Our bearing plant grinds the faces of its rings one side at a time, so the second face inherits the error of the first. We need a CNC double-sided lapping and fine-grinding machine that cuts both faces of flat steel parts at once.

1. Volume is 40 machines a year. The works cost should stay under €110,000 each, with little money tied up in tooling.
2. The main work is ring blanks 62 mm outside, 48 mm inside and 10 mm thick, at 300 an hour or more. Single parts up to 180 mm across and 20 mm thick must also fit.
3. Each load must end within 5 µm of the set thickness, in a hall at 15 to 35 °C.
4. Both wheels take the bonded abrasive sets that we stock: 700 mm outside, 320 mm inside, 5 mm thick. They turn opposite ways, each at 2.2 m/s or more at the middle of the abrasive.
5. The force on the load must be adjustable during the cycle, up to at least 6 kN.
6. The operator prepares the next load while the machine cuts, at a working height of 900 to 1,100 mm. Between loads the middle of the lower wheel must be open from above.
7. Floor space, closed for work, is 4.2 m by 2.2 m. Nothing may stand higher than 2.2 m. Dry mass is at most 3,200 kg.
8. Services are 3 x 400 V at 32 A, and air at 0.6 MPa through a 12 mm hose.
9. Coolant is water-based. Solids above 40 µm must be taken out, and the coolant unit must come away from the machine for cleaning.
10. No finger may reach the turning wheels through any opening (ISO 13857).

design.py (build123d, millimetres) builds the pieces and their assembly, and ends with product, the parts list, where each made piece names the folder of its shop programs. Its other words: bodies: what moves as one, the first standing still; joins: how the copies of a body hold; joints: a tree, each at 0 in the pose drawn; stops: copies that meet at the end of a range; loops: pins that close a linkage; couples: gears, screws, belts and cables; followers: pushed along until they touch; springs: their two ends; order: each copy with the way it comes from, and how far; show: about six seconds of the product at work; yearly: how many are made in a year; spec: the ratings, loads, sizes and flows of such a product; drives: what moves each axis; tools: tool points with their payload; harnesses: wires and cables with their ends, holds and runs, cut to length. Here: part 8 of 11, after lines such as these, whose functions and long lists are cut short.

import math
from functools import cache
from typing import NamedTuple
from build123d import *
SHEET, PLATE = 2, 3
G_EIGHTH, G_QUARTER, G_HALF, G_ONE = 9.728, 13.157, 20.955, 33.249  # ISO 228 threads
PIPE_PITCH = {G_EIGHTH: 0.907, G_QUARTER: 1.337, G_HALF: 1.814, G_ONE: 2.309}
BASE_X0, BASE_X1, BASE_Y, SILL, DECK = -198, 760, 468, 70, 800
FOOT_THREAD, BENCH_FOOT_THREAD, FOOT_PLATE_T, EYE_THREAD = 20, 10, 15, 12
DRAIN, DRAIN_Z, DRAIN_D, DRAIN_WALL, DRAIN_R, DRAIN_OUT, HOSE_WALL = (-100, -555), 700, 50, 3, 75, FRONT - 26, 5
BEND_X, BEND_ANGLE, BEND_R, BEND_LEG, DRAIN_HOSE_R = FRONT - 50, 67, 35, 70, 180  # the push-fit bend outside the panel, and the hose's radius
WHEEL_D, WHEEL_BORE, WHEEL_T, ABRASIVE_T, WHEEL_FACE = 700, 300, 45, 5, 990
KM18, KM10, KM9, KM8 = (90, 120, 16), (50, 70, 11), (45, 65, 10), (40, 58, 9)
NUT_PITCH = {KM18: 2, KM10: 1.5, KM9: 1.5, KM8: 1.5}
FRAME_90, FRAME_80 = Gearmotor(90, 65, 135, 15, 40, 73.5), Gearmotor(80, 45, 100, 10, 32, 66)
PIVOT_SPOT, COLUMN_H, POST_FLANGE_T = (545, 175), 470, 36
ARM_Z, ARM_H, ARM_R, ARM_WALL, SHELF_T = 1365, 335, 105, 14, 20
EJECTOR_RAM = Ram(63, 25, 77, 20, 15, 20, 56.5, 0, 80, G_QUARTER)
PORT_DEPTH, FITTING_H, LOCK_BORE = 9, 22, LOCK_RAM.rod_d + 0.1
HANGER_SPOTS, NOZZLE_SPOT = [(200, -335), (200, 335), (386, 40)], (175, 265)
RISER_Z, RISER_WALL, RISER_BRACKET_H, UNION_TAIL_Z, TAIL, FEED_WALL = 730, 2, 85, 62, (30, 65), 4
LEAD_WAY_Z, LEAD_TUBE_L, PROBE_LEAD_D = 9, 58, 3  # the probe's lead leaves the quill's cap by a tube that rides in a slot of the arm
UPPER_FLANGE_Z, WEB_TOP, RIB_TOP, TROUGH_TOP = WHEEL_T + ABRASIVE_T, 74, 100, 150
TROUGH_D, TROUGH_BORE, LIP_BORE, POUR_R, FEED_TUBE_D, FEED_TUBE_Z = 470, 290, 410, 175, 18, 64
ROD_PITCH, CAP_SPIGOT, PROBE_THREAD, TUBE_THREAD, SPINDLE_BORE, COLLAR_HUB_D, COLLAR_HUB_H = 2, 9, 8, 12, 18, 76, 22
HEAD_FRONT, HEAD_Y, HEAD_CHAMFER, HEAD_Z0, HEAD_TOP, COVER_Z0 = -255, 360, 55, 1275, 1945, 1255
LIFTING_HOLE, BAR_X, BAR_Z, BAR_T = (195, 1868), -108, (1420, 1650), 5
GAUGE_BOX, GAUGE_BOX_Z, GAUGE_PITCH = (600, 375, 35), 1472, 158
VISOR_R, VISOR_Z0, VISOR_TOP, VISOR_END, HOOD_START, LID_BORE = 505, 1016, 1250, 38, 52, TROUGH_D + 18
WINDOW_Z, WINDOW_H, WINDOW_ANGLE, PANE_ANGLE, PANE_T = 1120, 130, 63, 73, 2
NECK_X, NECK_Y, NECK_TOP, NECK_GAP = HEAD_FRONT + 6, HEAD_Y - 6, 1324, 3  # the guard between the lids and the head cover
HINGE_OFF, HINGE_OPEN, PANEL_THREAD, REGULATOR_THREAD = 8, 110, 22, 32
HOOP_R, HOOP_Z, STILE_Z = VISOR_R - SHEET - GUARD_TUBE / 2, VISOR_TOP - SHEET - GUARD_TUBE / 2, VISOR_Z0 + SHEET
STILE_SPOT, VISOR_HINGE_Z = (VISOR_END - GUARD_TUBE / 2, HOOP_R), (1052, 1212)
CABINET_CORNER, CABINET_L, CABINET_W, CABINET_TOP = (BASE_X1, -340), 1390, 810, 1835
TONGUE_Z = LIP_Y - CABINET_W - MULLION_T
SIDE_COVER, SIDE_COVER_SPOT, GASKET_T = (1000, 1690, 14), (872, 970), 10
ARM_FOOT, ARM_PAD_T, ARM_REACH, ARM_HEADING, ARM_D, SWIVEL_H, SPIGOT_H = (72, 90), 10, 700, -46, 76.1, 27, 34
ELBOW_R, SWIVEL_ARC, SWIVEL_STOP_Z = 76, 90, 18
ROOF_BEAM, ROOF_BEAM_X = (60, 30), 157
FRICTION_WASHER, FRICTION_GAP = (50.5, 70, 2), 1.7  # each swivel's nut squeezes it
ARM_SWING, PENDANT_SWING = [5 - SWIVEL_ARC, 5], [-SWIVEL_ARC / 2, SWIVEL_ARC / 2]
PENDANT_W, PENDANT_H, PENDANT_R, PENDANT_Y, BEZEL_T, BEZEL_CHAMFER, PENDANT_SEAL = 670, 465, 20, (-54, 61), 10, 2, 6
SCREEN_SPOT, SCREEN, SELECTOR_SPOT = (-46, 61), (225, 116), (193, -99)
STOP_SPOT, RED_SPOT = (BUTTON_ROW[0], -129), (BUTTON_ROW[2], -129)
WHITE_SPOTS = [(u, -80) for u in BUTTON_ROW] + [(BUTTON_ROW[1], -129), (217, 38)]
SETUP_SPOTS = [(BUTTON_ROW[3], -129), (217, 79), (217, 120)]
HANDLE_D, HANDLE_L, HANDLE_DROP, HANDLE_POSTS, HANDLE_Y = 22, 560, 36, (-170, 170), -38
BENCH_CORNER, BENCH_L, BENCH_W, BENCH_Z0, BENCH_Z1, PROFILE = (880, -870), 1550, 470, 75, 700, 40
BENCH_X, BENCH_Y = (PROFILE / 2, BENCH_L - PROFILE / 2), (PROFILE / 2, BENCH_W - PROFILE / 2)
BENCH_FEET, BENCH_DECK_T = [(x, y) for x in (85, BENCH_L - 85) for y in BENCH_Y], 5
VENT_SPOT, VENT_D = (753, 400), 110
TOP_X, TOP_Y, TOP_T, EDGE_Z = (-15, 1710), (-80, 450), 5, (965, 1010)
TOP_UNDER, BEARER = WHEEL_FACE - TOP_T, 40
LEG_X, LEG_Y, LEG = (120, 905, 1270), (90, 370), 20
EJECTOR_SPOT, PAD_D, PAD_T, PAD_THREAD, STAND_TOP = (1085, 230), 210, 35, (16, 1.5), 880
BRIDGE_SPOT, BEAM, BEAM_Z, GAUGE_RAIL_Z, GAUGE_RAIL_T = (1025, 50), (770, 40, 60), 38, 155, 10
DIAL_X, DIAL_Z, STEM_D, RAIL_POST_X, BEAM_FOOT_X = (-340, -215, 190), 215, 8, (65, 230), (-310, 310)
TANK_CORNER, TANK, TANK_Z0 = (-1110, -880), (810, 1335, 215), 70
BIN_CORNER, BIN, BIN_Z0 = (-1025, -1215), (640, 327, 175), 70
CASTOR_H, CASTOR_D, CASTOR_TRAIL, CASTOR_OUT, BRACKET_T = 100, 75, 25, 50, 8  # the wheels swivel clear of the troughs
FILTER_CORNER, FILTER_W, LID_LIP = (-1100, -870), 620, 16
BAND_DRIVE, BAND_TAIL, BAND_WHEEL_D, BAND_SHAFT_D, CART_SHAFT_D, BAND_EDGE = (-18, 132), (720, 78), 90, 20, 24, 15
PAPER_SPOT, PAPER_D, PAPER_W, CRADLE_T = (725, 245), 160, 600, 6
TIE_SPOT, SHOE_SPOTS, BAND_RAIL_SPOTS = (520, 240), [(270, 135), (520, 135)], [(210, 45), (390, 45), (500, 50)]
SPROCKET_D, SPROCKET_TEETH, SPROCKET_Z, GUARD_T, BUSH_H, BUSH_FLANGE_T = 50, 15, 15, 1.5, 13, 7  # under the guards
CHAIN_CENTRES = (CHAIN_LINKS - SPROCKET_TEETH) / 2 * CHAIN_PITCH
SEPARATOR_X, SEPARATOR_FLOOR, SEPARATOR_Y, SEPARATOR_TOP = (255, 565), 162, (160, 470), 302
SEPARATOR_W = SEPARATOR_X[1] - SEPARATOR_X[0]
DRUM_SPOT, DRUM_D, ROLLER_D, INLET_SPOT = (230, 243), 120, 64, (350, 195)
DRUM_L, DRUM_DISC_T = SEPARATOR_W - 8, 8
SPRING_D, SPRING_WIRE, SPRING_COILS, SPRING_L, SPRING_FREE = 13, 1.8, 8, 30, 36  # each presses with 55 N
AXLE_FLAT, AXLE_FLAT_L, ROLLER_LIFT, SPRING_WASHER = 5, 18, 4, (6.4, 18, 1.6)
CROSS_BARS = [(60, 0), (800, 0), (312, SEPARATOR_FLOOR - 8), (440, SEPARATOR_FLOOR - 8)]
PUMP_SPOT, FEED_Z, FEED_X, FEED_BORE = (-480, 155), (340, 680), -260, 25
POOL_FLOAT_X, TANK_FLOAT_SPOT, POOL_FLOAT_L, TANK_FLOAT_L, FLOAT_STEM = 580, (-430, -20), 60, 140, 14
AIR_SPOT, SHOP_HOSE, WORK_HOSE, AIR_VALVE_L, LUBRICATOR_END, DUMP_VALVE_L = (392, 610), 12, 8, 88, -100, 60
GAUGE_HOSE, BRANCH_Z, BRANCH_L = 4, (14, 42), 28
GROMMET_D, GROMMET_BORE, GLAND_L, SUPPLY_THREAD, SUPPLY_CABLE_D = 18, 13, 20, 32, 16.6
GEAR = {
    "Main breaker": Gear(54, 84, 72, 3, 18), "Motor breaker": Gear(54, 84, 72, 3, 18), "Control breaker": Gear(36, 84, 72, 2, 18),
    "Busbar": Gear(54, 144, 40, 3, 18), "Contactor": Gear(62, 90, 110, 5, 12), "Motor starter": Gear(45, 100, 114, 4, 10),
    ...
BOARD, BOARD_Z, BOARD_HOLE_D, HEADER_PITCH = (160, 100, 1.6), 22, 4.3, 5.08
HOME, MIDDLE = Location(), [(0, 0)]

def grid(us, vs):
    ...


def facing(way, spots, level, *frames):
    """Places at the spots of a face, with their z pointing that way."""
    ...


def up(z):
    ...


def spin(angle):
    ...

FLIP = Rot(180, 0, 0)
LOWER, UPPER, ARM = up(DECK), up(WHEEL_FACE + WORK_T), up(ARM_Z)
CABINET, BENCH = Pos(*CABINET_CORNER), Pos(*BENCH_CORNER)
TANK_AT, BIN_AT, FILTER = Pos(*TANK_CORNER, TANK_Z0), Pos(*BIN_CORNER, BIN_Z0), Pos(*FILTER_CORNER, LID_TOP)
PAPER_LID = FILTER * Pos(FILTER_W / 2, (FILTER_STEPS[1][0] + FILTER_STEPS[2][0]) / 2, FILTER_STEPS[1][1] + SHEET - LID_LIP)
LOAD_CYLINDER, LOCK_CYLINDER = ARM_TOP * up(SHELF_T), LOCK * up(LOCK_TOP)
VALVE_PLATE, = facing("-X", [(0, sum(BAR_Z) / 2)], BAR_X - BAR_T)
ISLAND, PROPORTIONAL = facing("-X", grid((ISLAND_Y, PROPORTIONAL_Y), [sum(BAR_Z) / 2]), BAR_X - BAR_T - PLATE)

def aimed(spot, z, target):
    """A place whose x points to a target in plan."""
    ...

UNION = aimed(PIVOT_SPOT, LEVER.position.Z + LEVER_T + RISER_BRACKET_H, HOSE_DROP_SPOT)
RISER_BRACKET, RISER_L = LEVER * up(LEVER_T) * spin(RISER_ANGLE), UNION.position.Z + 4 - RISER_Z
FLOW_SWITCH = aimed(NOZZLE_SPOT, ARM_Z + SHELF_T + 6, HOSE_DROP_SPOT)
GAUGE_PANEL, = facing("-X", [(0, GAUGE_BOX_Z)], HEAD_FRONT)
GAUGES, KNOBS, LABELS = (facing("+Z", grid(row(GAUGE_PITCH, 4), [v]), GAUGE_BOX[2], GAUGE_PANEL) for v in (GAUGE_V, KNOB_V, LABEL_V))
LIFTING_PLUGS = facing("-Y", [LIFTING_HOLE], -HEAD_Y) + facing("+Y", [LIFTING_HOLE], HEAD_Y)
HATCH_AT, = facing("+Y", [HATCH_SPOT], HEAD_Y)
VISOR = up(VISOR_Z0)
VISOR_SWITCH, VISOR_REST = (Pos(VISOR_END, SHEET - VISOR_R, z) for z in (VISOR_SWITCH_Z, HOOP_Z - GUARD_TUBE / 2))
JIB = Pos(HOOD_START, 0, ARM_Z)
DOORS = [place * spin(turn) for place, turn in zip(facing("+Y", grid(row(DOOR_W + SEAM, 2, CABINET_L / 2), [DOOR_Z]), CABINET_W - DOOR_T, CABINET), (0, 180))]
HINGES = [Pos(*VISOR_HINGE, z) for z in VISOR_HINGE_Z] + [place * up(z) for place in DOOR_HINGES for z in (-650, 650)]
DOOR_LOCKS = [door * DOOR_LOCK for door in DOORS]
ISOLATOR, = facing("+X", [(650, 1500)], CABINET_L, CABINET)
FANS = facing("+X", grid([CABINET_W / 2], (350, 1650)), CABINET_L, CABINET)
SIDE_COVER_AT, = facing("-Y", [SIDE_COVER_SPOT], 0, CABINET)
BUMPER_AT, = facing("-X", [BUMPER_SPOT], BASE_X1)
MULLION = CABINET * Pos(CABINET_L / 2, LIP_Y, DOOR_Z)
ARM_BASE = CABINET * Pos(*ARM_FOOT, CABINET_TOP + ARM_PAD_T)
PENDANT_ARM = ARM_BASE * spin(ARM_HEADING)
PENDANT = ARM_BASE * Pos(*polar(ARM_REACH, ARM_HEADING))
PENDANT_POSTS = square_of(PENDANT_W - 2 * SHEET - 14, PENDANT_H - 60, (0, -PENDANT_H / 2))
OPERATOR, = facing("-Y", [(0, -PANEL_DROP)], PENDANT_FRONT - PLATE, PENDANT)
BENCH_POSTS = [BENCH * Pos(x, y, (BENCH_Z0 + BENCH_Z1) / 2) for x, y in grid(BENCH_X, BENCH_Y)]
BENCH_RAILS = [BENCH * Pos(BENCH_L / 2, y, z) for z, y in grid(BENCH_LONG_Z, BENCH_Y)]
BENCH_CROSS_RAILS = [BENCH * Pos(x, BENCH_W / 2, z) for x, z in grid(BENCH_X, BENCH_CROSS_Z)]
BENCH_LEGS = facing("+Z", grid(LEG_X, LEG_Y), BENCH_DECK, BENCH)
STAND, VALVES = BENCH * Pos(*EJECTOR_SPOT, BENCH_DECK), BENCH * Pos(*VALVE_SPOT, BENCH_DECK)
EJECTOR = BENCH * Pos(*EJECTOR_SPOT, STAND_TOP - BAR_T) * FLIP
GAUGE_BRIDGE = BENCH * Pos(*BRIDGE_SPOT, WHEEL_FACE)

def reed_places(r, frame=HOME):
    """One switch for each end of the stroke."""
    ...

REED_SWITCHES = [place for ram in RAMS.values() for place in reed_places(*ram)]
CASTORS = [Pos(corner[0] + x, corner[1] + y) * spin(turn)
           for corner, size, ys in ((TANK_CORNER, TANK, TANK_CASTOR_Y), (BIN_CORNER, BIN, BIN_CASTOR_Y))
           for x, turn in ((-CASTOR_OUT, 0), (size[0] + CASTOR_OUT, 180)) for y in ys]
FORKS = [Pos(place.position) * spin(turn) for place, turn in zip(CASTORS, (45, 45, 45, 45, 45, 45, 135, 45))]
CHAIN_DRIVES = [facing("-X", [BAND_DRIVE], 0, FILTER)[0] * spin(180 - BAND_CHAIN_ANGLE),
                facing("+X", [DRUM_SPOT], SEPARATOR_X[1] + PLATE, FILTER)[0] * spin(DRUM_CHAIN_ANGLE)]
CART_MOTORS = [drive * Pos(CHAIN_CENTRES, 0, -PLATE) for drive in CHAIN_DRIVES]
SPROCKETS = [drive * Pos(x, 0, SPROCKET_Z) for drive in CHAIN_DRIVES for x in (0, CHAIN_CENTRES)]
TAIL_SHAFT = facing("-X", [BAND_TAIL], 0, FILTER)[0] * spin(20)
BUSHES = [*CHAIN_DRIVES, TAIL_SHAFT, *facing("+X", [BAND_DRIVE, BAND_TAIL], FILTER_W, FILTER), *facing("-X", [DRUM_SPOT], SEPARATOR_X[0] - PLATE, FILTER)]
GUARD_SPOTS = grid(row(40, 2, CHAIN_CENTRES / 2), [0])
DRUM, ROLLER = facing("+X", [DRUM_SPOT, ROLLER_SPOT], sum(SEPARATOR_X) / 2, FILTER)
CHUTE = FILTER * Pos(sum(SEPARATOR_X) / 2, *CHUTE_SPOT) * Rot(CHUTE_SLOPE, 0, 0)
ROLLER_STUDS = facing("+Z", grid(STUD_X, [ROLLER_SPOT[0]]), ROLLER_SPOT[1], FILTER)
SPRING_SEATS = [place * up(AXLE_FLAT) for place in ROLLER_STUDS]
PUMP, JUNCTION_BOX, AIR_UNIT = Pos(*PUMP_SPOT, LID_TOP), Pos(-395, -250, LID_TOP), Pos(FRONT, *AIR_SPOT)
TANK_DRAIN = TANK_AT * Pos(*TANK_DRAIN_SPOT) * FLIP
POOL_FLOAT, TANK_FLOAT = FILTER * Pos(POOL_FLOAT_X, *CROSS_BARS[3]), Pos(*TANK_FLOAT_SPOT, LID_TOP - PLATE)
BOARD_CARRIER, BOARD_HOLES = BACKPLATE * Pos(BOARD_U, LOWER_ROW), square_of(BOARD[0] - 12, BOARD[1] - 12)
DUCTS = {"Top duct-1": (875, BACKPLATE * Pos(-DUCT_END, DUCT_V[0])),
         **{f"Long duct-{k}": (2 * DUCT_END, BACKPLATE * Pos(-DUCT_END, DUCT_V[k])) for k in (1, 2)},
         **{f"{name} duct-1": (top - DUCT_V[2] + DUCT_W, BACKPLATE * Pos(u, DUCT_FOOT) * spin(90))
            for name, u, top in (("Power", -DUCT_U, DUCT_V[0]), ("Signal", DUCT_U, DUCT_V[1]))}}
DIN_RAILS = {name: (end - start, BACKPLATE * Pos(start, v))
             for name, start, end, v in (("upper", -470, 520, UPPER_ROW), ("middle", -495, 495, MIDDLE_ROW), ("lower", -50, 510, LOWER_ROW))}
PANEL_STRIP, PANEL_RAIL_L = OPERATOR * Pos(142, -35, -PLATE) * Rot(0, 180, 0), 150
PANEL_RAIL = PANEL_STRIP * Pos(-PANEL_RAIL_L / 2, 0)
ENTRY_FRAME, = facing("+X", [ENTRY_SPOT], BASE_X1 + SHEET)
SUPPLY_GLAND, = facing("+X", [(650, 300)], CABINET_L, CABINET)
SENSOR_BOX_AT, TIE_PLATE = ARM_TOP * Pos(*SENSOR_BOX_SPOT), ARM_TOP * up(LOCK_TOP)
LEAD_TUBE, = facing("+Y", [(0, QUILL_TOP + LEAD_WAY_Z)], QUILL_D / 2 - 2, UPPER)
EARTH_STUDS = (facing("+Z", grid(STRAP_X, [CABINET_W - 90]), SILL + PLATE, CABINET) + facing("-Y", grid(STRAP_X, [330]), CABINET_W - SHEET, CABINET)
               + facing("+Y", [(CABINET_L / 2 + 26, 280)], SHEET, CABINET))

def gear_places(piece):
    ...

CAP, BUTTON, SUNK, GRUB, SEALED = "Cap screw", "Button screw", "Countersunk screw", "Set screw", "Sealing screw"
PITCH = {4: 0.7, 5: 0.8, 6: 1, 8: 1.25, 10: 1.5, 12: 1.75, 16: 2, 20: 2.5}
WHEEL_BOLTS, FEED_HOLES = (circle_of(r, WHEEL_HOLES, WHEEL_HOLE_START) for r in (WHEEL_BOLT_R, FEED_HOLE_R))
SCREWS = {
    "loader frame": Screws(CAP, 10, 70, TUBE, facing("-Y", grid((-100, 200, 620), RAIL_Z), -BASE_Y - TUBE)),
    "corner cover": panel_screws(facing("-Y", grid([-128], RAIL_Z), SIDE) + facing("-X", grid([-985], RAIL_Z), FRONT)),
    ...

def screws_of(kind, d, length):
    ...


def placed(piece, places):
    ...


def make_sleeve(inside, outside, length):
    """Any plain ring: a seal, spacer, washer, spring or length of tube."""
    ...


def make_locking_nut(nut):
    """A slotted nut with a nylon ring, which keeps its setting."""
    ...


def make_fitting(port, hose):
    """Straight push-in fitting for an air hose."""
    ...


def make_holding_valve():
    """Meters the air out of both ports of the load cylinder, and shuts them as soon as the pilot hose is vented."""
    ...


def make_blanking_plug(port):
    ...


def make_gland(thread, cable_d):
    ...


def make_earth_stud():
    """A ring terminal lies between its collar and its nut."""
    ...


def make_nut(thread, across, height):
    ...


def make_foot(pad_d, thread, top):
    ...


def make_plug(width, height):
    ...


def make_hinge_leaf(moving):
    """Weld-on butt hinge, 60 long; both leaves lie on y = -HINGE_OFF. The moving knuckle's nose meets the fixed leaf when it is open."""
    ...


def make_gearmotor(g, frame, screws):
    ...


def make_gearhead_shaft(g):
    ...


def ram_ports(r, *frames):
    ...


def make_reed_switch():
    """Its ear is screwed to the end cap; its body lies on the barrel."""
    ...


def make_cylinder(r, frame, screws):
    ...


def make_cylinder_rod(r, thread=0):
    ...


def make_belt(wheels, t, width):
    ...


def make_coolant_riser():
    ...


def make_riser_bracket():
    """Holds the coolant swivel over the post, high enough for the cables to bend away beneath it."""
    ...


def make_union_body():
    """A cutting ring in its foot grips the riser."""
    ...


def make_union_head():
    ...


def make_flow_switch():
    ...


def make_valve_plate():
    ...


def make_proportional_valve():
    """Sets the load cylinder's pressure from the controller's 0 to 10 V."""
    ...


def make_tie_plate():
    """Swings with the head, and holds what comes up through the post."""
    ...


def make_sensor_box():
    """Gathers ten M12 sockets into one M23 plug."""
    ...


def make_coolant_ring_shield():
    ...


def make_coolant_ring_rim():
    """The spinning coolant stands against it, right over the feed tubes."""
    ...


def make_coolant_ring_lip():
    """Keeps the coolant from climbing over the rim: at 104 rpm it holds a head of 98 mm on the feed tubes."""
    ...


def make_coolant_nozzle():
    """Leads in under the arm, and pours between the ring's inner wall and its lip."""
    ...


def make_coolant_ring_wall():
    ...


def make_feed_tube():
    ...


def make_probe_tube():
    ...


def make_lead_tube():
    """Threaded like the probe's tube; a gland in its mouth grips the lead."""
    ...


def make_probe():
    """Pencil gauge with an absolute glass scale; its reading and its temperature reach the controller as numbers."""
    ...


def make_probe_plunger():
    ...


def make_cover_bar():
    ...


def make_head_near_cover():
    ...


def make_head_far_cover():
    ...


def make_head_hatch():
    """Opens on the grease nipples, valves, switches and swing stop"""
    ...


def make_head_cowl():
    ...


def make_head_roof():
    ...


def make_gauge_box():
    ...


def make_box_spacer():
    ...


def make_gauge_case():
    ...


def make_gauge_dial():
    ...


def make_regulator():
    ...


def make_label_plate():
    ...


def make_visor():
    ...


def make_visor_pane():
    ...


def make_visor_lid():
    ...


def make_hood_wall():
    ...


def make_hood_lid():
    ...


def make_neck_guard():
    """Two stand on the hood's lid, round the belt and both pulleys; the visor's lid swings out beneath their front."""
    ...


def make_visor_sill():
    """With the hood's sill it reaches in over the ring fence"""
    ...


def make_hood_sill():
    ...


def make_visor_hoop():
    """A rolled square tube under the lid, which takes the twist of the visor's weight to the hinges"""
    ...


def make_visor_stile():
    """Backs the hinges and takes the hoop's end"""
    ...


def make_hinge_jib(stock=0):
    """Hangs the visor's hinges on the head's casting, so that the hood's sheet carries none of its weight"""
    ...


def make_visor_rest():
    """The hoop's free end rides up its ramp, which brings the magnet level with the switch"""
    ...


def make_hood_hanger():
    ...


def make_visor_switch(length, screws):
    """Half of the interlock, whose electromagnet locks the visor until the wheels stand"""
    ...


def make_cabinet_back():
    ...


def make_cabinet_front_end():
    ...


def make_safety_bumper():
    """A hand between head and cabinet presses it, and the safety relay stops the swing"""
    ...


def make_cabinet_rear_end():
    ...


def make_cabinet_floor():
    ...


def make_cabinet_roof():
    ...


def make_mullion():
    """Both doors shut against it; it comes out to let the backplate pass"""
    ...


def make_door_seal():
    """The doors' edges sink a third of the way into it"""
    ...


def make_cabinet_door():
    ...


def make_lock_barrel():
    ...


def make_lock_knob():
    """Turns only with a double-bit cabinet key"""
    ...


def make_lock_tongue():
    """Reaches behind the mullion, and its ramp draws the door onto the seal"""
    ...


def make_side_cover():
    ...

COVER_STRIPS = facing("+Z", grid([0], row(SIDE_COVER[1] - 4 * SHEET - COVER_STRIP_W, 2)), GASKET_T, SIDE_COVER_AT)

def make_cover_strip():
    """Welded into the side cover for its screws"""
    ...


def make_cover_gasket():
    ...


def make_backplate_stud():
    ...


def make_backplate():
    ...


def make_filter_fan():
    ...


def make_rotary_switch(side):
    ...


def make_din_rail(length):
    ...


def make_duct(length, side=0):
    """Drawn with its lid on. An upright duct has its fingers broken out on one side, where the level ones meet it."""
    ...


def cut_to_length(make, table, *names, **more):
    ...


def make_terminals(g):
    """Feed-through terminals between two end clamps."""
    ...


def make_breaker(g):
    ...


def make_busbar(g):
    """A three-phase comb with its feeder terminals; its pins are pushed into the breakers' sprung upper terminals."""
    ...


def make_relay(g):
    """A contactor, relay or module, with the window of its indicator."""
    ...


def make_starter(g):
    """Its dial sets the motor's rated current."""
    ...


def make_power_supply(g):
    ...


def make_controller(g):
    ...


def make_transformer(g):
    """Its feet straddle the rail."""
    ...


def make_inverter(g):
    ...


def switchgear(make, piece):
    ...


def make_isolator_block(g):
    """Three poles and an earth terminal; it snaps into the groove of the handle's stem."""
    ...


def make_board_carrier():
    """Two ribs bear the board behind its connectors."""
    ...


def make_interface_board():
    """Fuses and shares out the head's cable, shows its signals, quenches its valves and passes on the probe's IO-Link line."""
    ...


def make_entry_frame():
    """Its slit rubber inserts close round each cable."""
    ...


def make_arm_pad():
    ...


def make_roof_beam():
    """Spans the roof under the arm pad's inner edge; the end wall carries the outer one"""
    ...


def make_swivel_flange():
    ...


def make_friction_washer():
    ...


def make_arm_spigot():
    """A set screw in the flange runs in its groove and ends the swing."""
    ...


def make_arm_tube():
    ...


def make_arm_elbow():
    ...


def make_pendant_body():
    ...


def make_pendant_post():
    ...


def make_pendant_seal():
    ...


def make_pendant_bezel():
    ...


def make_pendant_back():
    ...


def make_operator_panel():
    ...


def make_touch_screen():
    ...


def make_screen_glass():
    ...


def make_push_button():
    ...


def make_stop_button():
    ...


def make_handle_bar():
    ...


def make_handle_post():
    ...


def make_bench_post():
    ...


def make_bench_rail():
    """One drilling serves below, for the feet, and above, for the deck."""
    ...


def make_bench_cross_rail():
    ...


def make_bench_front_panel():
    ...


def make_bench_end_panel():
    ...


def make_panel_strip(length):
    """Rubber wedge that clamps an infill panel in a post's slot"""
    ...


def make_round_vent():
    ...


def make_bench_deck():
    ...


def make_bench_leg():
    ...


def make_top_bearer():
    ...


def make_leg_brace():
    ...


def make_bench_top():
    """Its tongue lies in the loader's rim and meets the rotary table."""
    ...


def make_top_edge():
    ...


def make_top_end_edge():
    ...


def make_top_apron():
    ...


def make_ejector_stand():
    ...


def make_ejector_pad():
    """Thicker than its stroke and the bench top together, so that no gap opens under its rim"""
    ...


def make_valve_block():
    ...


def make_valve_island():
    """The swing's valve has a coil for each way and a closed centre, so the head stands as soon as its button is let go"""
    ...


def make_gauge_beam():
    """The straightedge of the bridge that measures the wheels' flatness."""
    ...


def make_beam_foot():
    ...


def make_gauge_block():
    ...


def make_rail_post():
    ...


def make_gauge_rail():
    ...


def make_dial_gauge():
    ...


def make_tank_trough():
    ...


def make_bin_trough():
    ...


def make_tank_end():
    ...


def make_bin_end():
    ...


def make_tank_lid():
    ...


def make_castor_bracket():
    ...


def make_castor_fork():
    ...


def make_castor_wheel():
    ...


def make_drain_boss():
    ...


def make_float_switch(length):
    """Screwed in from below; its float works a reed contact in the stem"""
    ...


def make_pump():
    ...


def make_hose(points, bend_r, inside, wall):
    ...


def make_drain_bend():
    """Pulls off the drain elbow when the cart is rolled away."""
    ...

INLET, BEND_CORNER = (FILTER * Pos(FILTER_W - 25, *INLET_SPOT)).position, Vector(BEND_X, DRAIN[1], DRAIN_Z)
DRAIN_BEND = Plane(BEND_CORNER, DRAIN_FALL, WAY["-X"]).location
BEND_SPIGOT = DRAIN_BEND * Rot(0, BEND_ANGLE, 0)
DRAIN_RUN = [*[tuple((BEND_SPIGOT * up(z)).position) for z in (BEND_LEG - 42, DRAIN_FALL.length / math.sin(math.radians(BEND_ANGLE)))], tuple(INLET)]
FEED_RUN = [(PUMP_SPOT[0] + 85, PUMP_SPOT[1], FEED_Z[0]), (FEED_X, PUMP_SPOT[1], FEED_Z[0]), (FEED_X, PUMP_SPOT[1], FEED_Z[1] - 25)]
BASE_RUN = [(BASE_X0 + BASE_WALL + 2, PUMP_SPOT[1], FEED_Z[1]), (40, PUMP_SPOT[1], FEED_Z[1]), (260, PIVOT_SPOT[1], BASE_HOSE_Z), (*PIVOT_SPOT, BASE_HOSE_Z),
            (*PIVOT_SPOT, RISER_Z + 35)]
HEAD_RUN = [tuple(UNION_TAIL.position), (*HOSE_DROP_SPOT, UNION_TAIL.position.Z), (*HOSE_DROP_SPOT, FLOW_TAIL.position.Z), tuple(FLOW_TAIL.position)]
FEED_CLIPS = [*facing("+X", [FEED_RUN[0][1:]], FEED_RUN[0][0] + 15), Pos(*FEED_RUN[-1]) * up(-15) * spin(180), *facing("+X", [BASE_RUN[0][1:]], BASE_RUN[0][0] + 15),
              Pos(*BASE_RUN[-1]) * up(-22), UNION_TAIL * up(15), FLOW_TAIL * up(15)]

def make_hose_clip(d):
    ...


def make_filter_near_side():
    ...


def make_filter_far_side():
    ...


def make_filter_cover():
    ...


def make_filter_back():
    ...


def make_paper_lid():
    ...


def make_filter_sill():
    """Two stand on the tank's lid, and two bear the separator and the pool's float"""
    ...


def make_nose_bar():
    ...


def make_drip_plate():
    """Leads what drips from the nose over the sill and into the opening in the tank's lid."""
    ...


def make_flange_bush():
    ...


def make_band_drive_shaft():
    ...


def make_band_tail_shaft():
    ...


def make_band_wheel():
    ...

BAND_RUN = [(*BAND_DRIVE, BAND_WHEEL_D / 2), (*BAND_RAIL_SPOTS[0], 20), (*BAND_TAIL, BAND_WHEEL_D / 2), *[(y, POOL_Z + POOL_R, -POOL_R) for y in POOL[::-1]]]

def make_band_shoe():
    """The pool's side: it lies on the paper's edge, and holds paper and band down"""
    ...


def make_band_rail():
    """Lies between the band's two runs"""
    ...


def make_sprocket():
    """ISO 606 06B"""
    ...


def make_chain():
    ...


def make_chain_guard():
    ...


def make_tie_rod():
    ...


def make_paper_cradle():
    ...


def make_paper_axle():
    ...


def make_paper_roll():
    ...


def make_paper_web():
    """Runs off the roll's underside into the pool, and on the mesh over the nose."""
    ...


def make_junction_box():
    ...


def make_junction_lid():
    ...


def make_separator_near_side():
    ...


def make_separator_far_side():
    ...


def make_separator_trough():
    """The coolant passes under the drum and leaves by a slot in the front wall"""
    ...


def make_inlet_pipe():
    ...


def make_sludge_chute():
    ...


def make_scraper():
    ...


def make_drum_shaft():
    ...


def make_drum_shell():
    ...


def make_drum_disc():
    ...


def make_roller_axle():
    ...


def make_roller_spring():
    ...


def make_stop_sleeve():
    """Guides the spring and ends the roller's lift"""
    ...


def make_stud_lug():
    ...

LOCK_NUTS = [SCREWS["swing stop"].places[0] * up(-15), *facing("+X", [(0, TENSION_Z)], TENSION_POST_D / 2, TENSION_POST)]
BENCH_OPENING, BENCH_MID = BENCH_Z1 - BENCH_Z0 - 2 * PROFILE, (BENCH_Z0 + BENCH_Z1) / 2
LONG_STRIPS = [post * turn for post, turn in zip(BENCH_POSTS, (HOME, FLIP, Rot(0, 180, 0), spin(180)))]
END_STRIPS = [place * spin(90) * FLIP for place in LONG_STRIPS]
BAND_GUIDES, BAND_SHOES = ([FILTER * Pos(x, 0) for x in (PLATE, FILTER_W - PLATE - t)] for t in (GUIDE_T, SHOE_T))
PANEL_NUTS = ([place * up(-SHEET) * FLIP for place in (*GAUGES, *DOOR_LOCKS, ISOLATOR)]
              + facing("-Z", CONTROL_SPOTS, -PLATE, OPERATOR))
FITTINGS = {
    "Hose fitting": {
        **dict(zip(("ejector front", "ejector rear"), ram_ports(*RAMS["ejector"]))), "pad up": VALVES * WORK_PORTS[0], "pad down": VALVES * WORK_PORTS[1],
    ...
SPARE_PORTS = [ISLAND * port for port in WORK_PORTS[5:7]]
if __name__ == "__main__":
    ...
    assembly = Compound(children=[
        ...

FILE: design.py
        UPPER * up(RIB_TOP + SHEET) * make_coolant_ring_shield(),  # Coolant ring shield-1
        UPPER * up(RIB_TOP + SHEET) * make_coolant_ring_wall(),  # Coolant ring wall-1
        UPPER * up(RIB_TOP + SHEET) * make_coolant_ring_rim(),  # Coolant ring rim-1
        UPPER * up(TROUGH_TOP - SHEET) * make_coolant_ring_lip(),  # Coolant ring lip-1
        *placed(make_feed_tube(), facing("+Z", FEED_HOLES, FEED_TUBE_Z, UPPER)),  # Feed tube
        aimed(NOZZLE_SPOT, ARM_Z + SHELF_T - 100, MIDDLE[0]) * make_coolant_nozzle(),  # Coolant nozzle-1
        UPPER * make_probe_tube(),  # Probe tube-1
        UPPER * make_probe(),  # Thickness probe-1
        UPPER * make_probe_plunger(),  # Probe plunger-1
        LEAD_TUBE * make_lead_tube(),  # Lead tube-1
        LEAD_TUBE * up(LEAD_TUBE_L) * make_gland(PROBE_THREAD, PROBE_LEAD_D),  # Probe gland-1

        make_hose(BASE_RUN, 90, FEED_BORE, FEED_WALL),  # Base hose-1
        Pos(*PIVOT_SPOT, RISER_Z) * make_coolant_riser(),  # Coolant riser-1
        RISER_BRACKET * make_riser_bracket(),  # Riser bracket-1
        RISER_BRACKET * up(RISER_BRACKET_H) * make_union_body(),  # Coolant swivel body-1
        UNION * make_union_head(),  # Coolant swivel head-1
        make_hose(HEAD_RUN, 90, FEED_BORE, FEED_WALL),  # Head hose-1
        FLOW_SWITCH * make_flow_switch(),  # Flow switch-1
        VALVE_PLATE * make_valve_plate(),  # Valve plate-1
        PROPORTIONAL * make_proportional_valve(),  # Proportional valve-1
        LOAD_CYLINDER * make_holding_valve(),  # Holding valve-1
        *placed(make_fitting(G_QUARTER, WORK_HOSE), FITTINGS["Hose fitting"].values()),  # Hose fitting
        *placed(make_fitting(G_EIGHTH, GAUGE_HOSE), FITTINGS["Gauge fitting"].values()),  # Gauge fitting
        *placed(make_blanking_plug(G_QUARTER), SPARE_PORTS),  # Blanking plug
        TIE_PLATE * make_tie_plate(),  # Tie plate-1
        SENSOR_BOX_AT * make_sensor_box(),  # Sensor box-1
        *placed(make_reed_switch(), REED_SWITCHES),  # Reed switch

        *placed(make_cover_bar(), [Pos(BAR_X, 0, z) for z in BAR_Z]),  # Cover bar
        make_head_near_cover(),  # Head near cover-1
        make_head_far_cover(),  # Head far cover-1
        HATCH_AT * make_head_hatch(),  # Head hatch-1
        make_head_cowl(),  # Head cowl-1
        up(HEAD_TOP) * make_head_roof(),  # Head roof-1
        *placed(make_plug(50, 24), LIFTING_PLUGS),  # Oval plug
        GAUGE_PANEL * make_gauge_box(),  # Gauge box-1
        *placed(make_box_spacer(), [place * up(-GAUGE_BOX[2]) for place in SCREWS["gauge box"].places] + facing("+Z", GUARD_SPOTS, 0, *CHAIN_DRIVES)),  # Box spacer
        *placed(make_gauge_case(), GAUGES),  # Pressure gauge
        *placed(make_gauge_dial(), GAUGES),  # Gauge dial
        *placed(make_regulator(), KNOBS),  # Regulator
        *placed(make_nut(REGULATOR_THREAD, 38, 7), [*KNOBS, SUPPLY_GLAND * up(-SHEET) * FLIP]),  # Regulator nut
        *placed(make_label_plate(), LABELS),  # Label plate
        *placed(make_nut(PANEL_THREAD, 28, 6), PANEL_NUTS),  # Panel nut
        VISOR * make_visor(),  # Visor-1
        up(VISOR_TOP) * make_visor_lid(),  # Visor lid-1
        up(WINDOW_Z) * make_visor_pane(),  # Visor pane-1
        VISOR * make_hood_wall(),  # Hood wall-1
        up(VISOR_TOP) * make_hood_lid(),  # Hood lid-1
        *placed(make_neck_guard(), [up((NECK_TOP + VISOR_TOP) / 2) * Rot(turn, 0, 0) for turn in (0, 180)]),  # Neck guard
        VISOR * make_visor_sill(),  # Visor sill-1
        VISOR * make_hood_sill(),  # Hood sill-1
        up(HOOP_Z) * make_visor_hoop(),  # Visor hoop-1
        Pos(*STILE_SPOT, STILE_Z) * make_visor_stile(),  # Visor stile-1
        JIB * make_hinge_jib(),  # Hinge jib-1
        VISOR_REST * make_visor_rest(),  # Visor rest-1
        *placed(make_hood_hanger(), facing("+Z", HANGER_SPOTS, VISOR_TOP)),  # Hood hanger
        VISOR_SWITCH * make_visor_switch(50, "visor switch"),  # Visor switch-1
        VISOR_SWITCH * make_visor_switch(-38, "visor magnet"),  # Visor magnet-1
        *placed(make_hinge_leaf(False), HINGES),  # Hinge fixed leaf
        *placed(make_hinge_leaf(True), HINGES),  # Hinge moving leaf

        CABINET * make_cabinet_back(),  # Cabinet back-1
        CABINET * make_cabinet_front_end(),  # Cabinet front end-1
        CABINET * make_cabinet_rear_end(),  # Cabinet rear end-1
        CABINET * up(SILL) * make_cabinet_floor(),  # Cabinet floor-1
        CABINET * up(CABINET_TOP) * make_cabinet_roof(),  # Cabinet roof-1
        MULLION * make_mullion(),  # Mullion-1
        MULLION * make_door_seal(),  # Door seal-1
        BUMPER_AT * make_safety_bumper(),  # Safety bumper-1
        *placed(make_cabinet_door(), DOORS),  # Cabinet door
        *placed(make_lock_barrel(), DOOR_LOCKS),  # Door lock
        *placed(make_lock_knob(), DOOR_LOCKS),  # Door lock knob
        *placed(make_lock_tongue(), [place * up(TONGUE_Z) for place in DOOR_LOCKS]),  # Lock tongue
        SIDE_COVER_AT * make_cover_gasket(),  # Cover gasket-1
        SIDE_COVER_AT * up(GASKET_T) * make_side_cover(),  # Side cover-1
        *placed(make_cover_strip(), COVER_STRIPS),  # Cover strip
        *placed(make_backplate_stud(), SCREWS["backplate"].places),  # Backplate stud
        CABINET * make_backplate(),  # Backplate-1
        *placed(make_filter_fan(), FANS),  # Filter fan

        ISOLATOR * make_rotary_switch(64),  # Isolator-1
        ISOLATOR * make_isolator_block(GEAR["Isolator block"]),  # Isolator block-1
        SUPPLY_GLAND * make_gland(SUPPLY_THREAD, SUPPLY_CABLE_D),  # Supply gland-1
        ENTRY_FRAME * make_entry_frame(),  # Entry frame-1
        *placed(make_earth_stud(), EARTH_STUDS),  # Earth stud
        *cut_to_length(make_din_rail, DIN_RAILS, "upper", "middle"),  # Long DIN rail
        *cut_to_length(make_din_rail, DIN_RAILS, "lower"),  # Lower DIN rail
        *cut_to_length(make_duct, DUCTS, "Top duct-1"),  # Top duct
        *cut_to_length(make_duct, DUCTS, "Long duct-1", "Long duct-2"),  # Long duct
        *cut_to_length(make_duct, DUCTS, "Power duct-1", side=-1),  # Power duct
        *cut_to_length(make_duct, DUCTS, "Signal duct-1", side=1),  # Signal duct
        *switchgear(make_transformer, "Transformer"),  # Transformer
        *switchgear(make_breaker, "Main breaker"),  # Main breaker
        *switchgear(make_breaker, "Motor breaker"),  # Motor breaker
        *switchgear(make_breaker, "Control breaker"),  # Control breaker
        *switchgear(make_busbar, "Busbar"),  # Busbar
        *switchgear(make_relay, "Contactor"),  # Contactor
        *switchgear(make_starter, "Motor starter"),  # Motor starter
        *switchgear(make_relay, "Motor relay"),  # Motor relay
        *switchgear(make_relay, "Safety relay"),  # Safety relay
        *switchgear(make_power_supply, "Power supply"),  # Power supply
        *switchgear(make_controller, "Controller"),  # Controller
        *switchgear(make_inverter, "Inverter"),  # Inverter
        *switchgear(make_terminals, "Power terminals"),  # Power terminals
        *switchgear(make_terminals, "Supply terminals"),  # Supply terminals
        *switchgear(make_terminals, "Earth terminals"),  # Earth terminals
        *placed(make_terminals(GEAR["Cable terminals"]), [*gear_places("Cable terminals"), PANEL_STRIP]),  # Cable terminals
        BOARD_CARRIER * make_board_carrier(),  # Board carrier-1
        BOARD_CARRIER * up(BOARD_Z) * make_interface_board(),  # Interface board-1

        ARM_BASE * spin(90) * make_arm_pad(),  # Arm pad-1
        CABINET * Pos(ROOF_BEAM_X, 0, CABINET_TOP - SHEET - ROOF_BEAM[1] / 2) * make_roof_beam(),  # Roof beam-1
        *placed(make_swivel_flange(), [ARM_BASE, PENDANT]),  # Swivel flange
        *placed(make_arm_spigot(), [ARM_BASE * spin(-ARM_SWING[1]), PENDANT * spin(PENDANT_SWING[0])]),  # Arm spigot
        *placed(make_friction_washer(), [place * up(-FRICTION_GAP) for place in (ARM_BASE, PENDANT)]),  # Friction washer
        *placed(make_locking_nut(KM10), [place * up(-FRICTION_GAP) * FLIP for place in (ARM_BASE, PENDANT)]),  # Shaft nut KM10
        *placed(make_arm_elbow(), [PENDANT_ARM * up(SPIGOT_H), PENDANT_ARM * Pos(ARM_REACH, 0, SPIGOT_H) * spin(180)]),  # Arm elbow
        *placed(make_arm_tube(), facing("+X", [(0, SPIGOT_H + ELBOW_R)], ELBOW_R, PENDANT_ARM)),  # Arm tube
        PENDANT * make_pendant_body(),  # Pendant body-1
        PENDANT * up(-SHEET) * make_arm_pad(),  # Arm pad-2
        *placed(make_pendant_post(), [PENDANT * Pos(x, 0, z) for x, z in PENDANT_POSTS]),  # Pendant post
        *placed(make_pendant_seal(), [PENDANT * Pos(0, y) for y in (PENDANT_Y[0] - PENDANT_SEAL, PENDANT_Y[1])]),  # Pendant seal
        PENDANT * make_pendant_bezel(),  # Pendant bezel-1
        PENDANT * make_pendant_back(),  # Pendant back-1
        OPERATOR * make_operator_panel(),  # Operator panel-1
        OPERATOR * make_touch_screen(),  # Touch screen-1
        OPERATOR * make_screen_glass(),  # Screen glass-1
        *placed(make_push_button(), facing("+Z", WHITE_SPOTS + SETUP_SPOTS, 0, OPERATOR)),  # White button
        OPERATOR * Pos(*RED_SPOT) * make_push_button(),  # Red button-1
        OPERATOR * Pos(*STOP_SPOT) * make_stop_button(),  # Emergency stop-1
        OPERATOR * Pos(*SELECTOR_SPOT) * make_rotary_switch(48),  # Mode selector-1
        PANEL_RAIL * make_din_rail(PANEL_RAIL_L),  # Pendant DIN rail-1
        *placed(make_handle_post(), [PENDANT * Pos(x, HANDLE_Y, -PENDANT_H) for x in HANDLE_POSTS]),  # Handle post
        *placed(make_handle_bar(), facing("+X", [(HANDLE_Y - 24, -PENDANT_H - HANDLE_DROP)], -HANDLE_L / 2, PENDANT)),  # Handle bar

        *placed(make_bench_post(), BENCH_POSTS),  # Bench post
        *placed(make_bench_rail(), BENCH_RAILS),  # Bench rail
        *placed(make_bench_cross_rail(), BENCH_CROSS_RAILS),  # Bench cross rail
        *placed(make_foot(70, BENCH_FOOT_THREAD, 100), facing("+Z", BENCH_FEET, 0, BENCH)),  # Bench foot
        *placed(make_bench_front_panel(), facing("-Y", [(BENCH_L / 2, BENCH_MID)], BENCH_Y[0] - 4, BENCH) + facing("+Y", [(BENCH_L / 2, BENCH_MID)], BENCH_Y[1] + 4, BENCH)),  # Bench front panel
        *placed(make_bench_end_panel(),
                facing("-X", [(BENCH_W / 2, BENCH_MID)], BENCH_X[0] - 4, BENCH) + facing("+X", [(BENCH_W / 2, BENCH_MID)], BENCH_X[1] + 4, BENCH)),  # Bench end panel
        *placed(make_panel_strip(BENCH_OPENING - 2 * PROFILE), LONG_STRIPS + END_STRIPS),  # Panel strip
        *placed(make_round_vent(), facing("-Y", [VENT_SPOT], BENCH_Y[0] - 4, BENCH) + facing("+Y", [(BENCH_L - VENT_SPOT[0], VENT_SPOT[1])], BENCH_Y[1] + 4, BENCH)),  # Round vent
        BENCH * up(BENCH_Z1) * make_bench_deck(),  # Bench deck-1
        *placed(make_bench_leg(), BENCH_LEGS),  # Bench leg
        *placed(make_top_bearer(), [BENCH * Pos(0, y, TOP_UNDER - BEARER / 2) for y in LEG_Y]),  # Top bearer
        *placed(make_leg_brace(), [BENCH * Pos(LEG_X[0] + LEG / 2, y, 865) for y in LEG_Y]),  # Leg brace
        BENCH * up(TOP_UNDER) * make_bench_top(),  # Bench top-1
        *placed(make_top_edge(), [BENCH * Pos(TOP_X[0], y, sum(EDGE_Z) / 2) for y in (TOP_Y[0] + TOP_T / 2, TOP_Y[1] - TOP_T / 2)]),  # Top edge
        BENCH * Pos(TOP_X[1] - TOP_T / 2, TOP_Y[0] + TOP_T, sum(EDGE_Z) / 2) * spin(90) * make_top_end_edge(),  # Top end edge-1
        BENCH * up(TOP_UNDER) * make_top_apron(),  # Top apron-1
        STAND * make_ejector_stand(),  # Ejector stand-1
        EJECTOR * make_cylinder(EJECTOR_RAM, EJECTOR, "ejector"),  # Ejector cylinder-1
        EJECTOR * make_cylinder_rod(EJECTOR_RAM, PAD_THREAD[0]),  # Ejector rod-1
        BENCH * Pos(*EJECTOR_SPOT, WHEEL_FACE) * make_ejector_pad(),  # Ejector pad-1
        VALVES * make_valve_block(),  # Valve block-1
        ISLAND * make_valve_island(),  # Valve island-1
        GAUGE_BRIDGE * make_gauge_beam(),  # Gauge beam-1
        *placed(make_beam_foot(), [GAUGE_BRIDGE * Pos(x, 0) for x in BEAM_FOOT_X]),  # Beam foot
        GAUGE_BRIDGE * make_gauge_block(),  # Gauge block-1
        *placed(make_rail_post(), facing("+Z", grid(RAIL_POST_X, [0]), BEAM_Z + BEAM[2], GAUGE_BRIDGE)),  # Rail post
        GAUGE_BRIDGE * make_gauge_rail(),  # Gauge rail-1
        *placed(make_dial_gauge(), facing("-Y", grid(DIAL_X, [DIAL_Z]), 0, GAUGE_BRIDGE)),  # Dial gauge

        TANK_AT * make_tank_trough(),  # Tank trough-1
        *placed(make_tank_end(), [TANK_AT * Pos(0, y) for y in (0, TANK[1] - SHEET)]),  # Tank end
        TANK_AT * up(TANK[2]) * make_tank_lid(),  # Tank lid-1
        TANK_DRAIN * make_drain_boss(),  # Drain boss-1
        TANK_FLOAT * make_float_switch(TANK_FLOAT_L),  # Tank float switch-1
        POOL_FLOAT * make_float_switch(POOL_FLOAT_L),  # Pool float switch-1
        BIN_AT * make_bin_trough(),  # Bin trough-1
        *placed(make_bin_end(), [BIN_AT * Pos(0, y) for y in (0, BIN[1] - SHEET)]),  # Bin end
        *placed(make_castor_bracket(), [place * up(CASTOR_H) for place in CASTORS]),  # Castor bracket
        *placed(make_castor_fork(), FORKS),  # Castor fork
        *placed(make_castor_wheel(), facing("+Y", [(-CASTOR_TRAIL, CASTOR_D / 2)], 0, *FORKS)),  # Castor wheel
        *placed(make_nut(12, 18, 10.8), [place * up(CASTOR_H + BRACKET_T) for place in CASTORS] + LOCK_NUTS),  # Nut M12
        PUMP * make_pump(),  # Coolant pump-1
        DRAIN_BEND * make_drain_bend(),  # Drain bend-1
        make_hose(DRAIN_RUN, DRAIN_HOSE_R, DRAIN_D, HOSE_WALL),  # Drain hose-1
        make_hose(FEED_RUN, 90, FEED_BORE, FEED_WALL),  # Feed hose-1
        *placed(make_hose_clip(DRAIN_D + 2 * HOSE_WALL), [BEND_SPIGOT * up(BEND_LEG - 25)] + facing("+X", [DRAIN_RUN[-1][1:]], INLET.X + 12)),  # Drain clip
        *placed(make_hose_clip(FEED_BORE + 2 * FEED_WALL), FEED_CLIPS),  # Feed clip
        FILTER * make_filter_near_side(),  # Filter near side-1
        FILTER * Pos(FILTER_W - PLATE, 0) * make_filter_far_side(),  # Filter far side-1
        FILTER * make_filter_cover(),  # Filter cover-1
        FILTER * make_filter_back(),  # Filter back-1
        PAPER_LID * make_paper_lid(),  # Paper lid-1
        *placed(make_filter_sill(), [FILTER * Pos(0, *spot) for spot in CROSS_BARS]),  # Filter sill
        FILTER * make_nose_bar(),  # Nose bar-1
        FILTER * make_drip_plate(),  # Drip plate-1
        *placed(make_flange_bush(), BUSHES),  # Flange bush
        CHAIN_DRIVES[0] * make_band_drive_shaft(),  # Band drive shaft-1
        TAIL_SHAFT * make_band_tail_shaft(),  # Band tail shaft-1
        *placed(make_band_wheel(), [facing("+X", [spot], x, FILTER)[0] for spot in (BAND_DRIVE, BAND_TAIL) for x in (BAND_EDGE, FILTER_W - BAND_EDGE)]),  # Band wheel
        *placed(make_belt(BAND_RUN, 2, FILTER_W - 14), facing("+X", MIDDLE, 7, FILTER)),  # Mesh band
        *placed(make_band_shoe(), BAND_SHOES),  # Band shoe
        *placed(make_band_rail(), BAND_GUIDES),  # Band rail
        FILTER * Pos(0, *TIE_SPOT) * make_tie_rod(),  # Tie rod-1
        *placed(make_paper_cradle(), facing("+X", [PAPER_SPOT], PLATE, FILTER) + facing("-X", [PAPER_SPOT], FILTER_W - PLATE, FILTER)),  # Paper cradle
        *placed(make_paper_axle(), facing("+X", [PAPER_SPOT], PLATE + 0.2, FILTER)),  # Paper axle
        *placed(make_paper_roll(), facing("+X", [PAPER_SPOT], FILTER_W / 2, FILTER)),  # Paper roll
        FILTER * Pos(FILTER_W / 2, 0) * make_paper_web(),  # Paper web-1
        JUNCTION_BOX * make_junction_box(),  # Junction box-1
        JUNCTION_BOX * make_junction_lid(),  # Junction lid-1
        *placed(make_gearmotor(FRAME_80, CART_MOTORS[0], "cart motors"), CART_MOTORS),  # Cart motor
        *placed(make_gearhead_shaft(FRAME_80), CART_MOTORS),  # Cart motor shaft
        *placed(make_sprocket(), SPROCKETS),  # Sprocket
        *placed(make_chain(), [place * up(SPROCKET_Z + 9) for place in CHAIN_DRIVES]),  # Chain
        *placed(make_chain_guard(), [place * Pos(CHAIN_CENTRES / 2, 0) for place in CHAIN_DRIVES]),  # Chain guard
        FILTER * Pos(SEPARATOR_X[0] - PLATE, 0) * make_separator_near_side(),  # Separator near side-1
        FILTER * Pos(SEPARATOR_X[1], 0) * make_separator_far_side(),  # Separator far side-1
        FILTER * make_separator_trough(),  # Separator trough-1
        *placed(make_inlet_pipe(), facing("+X", [INLET_SPOT], SEPARATOR_X[1], FILTER)),  # Inlet pipe
        CHUTE * make_sludge_chute(),  # Sludge chute-1
        CHUTE * make_scraper(),  # Scraper-1
        CHAIN_DRIVES[1] * make_drum_shaft(),  # Drum shaft-1
        DRUM * up(-DRUM_L / 2) * make_drum_shell(),  # Drum shell-1
        *placed(make_drum_disc(), [DRUM * up(z) for z in (-DRUM_L / 2, DRUM_L / 2 - DRUM_DISC_T)]),  # Drum disc
        DRUM * up(DRUM_DISC_T - DRUM_L / 2) * make_sleeve(DRUM_D - 26, DRUM_D - 2.2, DRUM_L - 2 * DRUM_DISC_T),  # Magnet stack-1
        ROLLER * make_roller_axle(),  # Roller axle-1
        ROLLER * up(0.5 - SEPARATOR_W / 2) * make_sleeve(16.2, ROLLER_D, SEPARATOR_W - 1),  # Squeeze roller-1
        *placed(make_stud_lug(), ROLLER_STUDS),  # Stud lug
        *placed(make_roller_spring(), SPRING_SEATS),  # Roller spring
        *placed(make_stop_sleeve(), SPRING_SEATS),  # Stop sleeve
        *placed(make_sleeve(*SPRING_WASHER), [place * up(SPRING_L) for place in SPRING_SEATS]),  # Wide washer

        *screws_of(BUTTON, 4, 8),  # Button screw M4x8
        *screws_of(BUTTON, 5, 10),  # Button screw M5x10
        *screws_of(BUTTON, 5, 16),  # Button screw M5x16
        *screws_of(BUTTON, 5, 40),  # Button screw M5x40
        *screws_of(BUTTON, 6, 12),  # Button screw M6x12
        *screws_of(BUTTON, 8, 60),  # Button screw M8x60
        *screws_of(CAP, 6, 16),  # Cap screw M6x16
        *screws_of(CAP, 6, 80),  # Cap screw M6x80
        *screws_of(CAP, 8, 20),  # Cap screw M8x20
        *screws_of(CAP, 8, 30),  # Cap screw M8x30
        *screws_of(CAP, 8, 40),  # Cap screw M8x40
        *screws_of(CAP, 8, 130),  # Cap screw M8x130
        *screws_of(CAP, 10, 35),  # Cap screw M10x35
        *screws_of(CAP, 10, 70),  # Cap screw M10x70
        *screws_of(CAP, 12, 30),  # Cap screw M12x30
        *screws_of(CAP, 12, 40),  # Cap screw M12x40
        *screws_of(CAP, 16, 60),  # Cap screw M16x60
        *screws_of(SUNK, 8, 20),  # Countersunk screw M8x20
        *screws_of(SEALED, 8, 30),  # Sealing screw M8x30
        *screws_of(GRUB, 5, 12),  # Set screw M5x12
        *screws_of(GRUB, 8, 16),  # Set screw M8x16
        *screws_of(GRUB, 12, 50),  # Set screw M12x50
    ])


# ---------------------------------------------------------------- product
BLUE, WHITE, GREY, DARK = "#1a2266 paint", "#f1f1f5 paint", "#d3d8de paint", "#2c2d35 paint"
MACHINE_GREY, DRIVE_BLUE, WINE, BLACK = "#8d939b paint", "#3d6592 paint", "#6e1830 paint", "black plastic"
GRAPHITE, SLATE, PALE = "#3a3d44 plastic", "#8f959c plastic", "#e2e3df plastic"
DC01, S235, C45, ALLOY, IRON = "steel DC01", "mild steel S235", "steel C45", "alloy steel 42CrMo4", "cast iron GJL-300"
STAINLESS, BRONZE, EXTRUSION, ALUMINIUM = "stainless steel 304", "bronze CuSn12", "aluminium 6063-T6", "aluminium 6061-T6"


def made(material, finish, names, **more):
    return {name: {"folder": name.lower().replace(" ", "_"), "material": material, "finish": finish, **more} for name in names.split(", ")}


def bought(name, sold_as, finish="steel", grams=None, threads=(), **more):
    return {name: {"bought": sold_as, "finish": finish, **({"grams": grams} if grams else {}), **({"threads": threads} if threads else {}), **more}}


def thread(d, pitch, start, end, male=False, at=HOME):
    return [{"male": male, "d": d, "pitch": pitch, "from": list((at * up(start)).position), "to": list((at * up(end)).position)}]


def tapped_for(frame, *names, first=None):
    """The threads of a bought unit that take these sets of screws."""
    return [hole for s in map(SCREWS.get, names) for place in s.places[:first]
            for hole in thread(s.d, PITCH[s.d], -s.grip, -s.length - 3 * PITCH[s.d], at=frame.inverse() * place)]


def bearing(number, sold_as):
    return {**bought(f"Bearing {number} inner", sold_as), **bought(f"Bearing {number} outer", sold_as)}


def shaft_nut(name, nut, kind="slotted shaft nut"):
    pitch = NUT_PITCH[nut]
    return bought(f"Shaft nut {name}", f"{kind} {name} M{nut[0]}x{pitch}", "blackened steel", threads=thread(nut[0], pitch, 0, nut[2]))


def pipe_threads(d, ports):
    return [hole for port in ports for hole in thread(d, PIPE_PITCH[d], 0, -PORT_DEPTH, at=port)]


def pipe_stem(d):
    return thread(d, PIPE_PITCH[d], 0, 2 - PORT_DEPTH, True)


def ram_threads(r):
    return pipe_threads(r.port, ram_ports(r)) + [hole for place in reed_places(r) for hole in thread(4, PITCH[4], 0, -7, at=place)]


def unit(sold_as, *parts):
    """One bought unit in several parts: (name, finish, grams) or (name, finish, grams, threads)."""
    return {name: entry for part in parts for name, entry in bought(part[0], sold_as, *part[1:]).items()}


PANEL_STEM = thread(PANEL_THREAD, 1.5, 0, -20, True)
PIECES = {
    **made(IRON, BLUE, "Base"),
    **made(IRON, WHITE, "Column"),
    **made(IRON, MACHINE_GREY, "Head arm, Spindle housing, Table housing, Lift guide, Lower flange"),
    **made(IRON, "blackened steel", "Upper flange"),
    **made(IRON, "#4d5965 paint", "Gauge beam"),
    **made(S235, BLUE, "Frame post, Long rail, End rail, Table plate, Foot plate"),
    **made(DC01, BLUE, "Corner cover, Side panel, Louvre panel, Front panel, Far panel, Rear panel, Bench front panel, Bench end panel"),
    **made(S235, GREY, "Tray front wall, Tray rear wall, Loader rim", inside=DARK),
    **made(S235, GREY, "Top edge, Top end edge"),
    **made(S235, DARK, "Tray floor, Tray collar, Drain elbow, Bench leg, Top bearer, Leg brace, Ejector stand, Hood hanger, Cover bar"),
    **made(S235, MACHINE_GREY, "Sensor post, Post cap, Reflector post, Tank lid"),
    **made(DC01, WHITE, "Splash wall, Cable screen, Head near cover, Head far cover, Head hatch, Head cowl, Head roof, Gauge box, Visor lid, Hood lid"),
    **made(DC01, DARK, "Visor sill, Hood sill"),
    **made(S235, DARK, "Visor hoop, Visor stile"),
    **made(S235, WHITE, "Hinge jib"),
    **made(STAINLESS, "stainless steel", "Ring fence"),
    **made("brass C360", "brass", "Shear pin"),
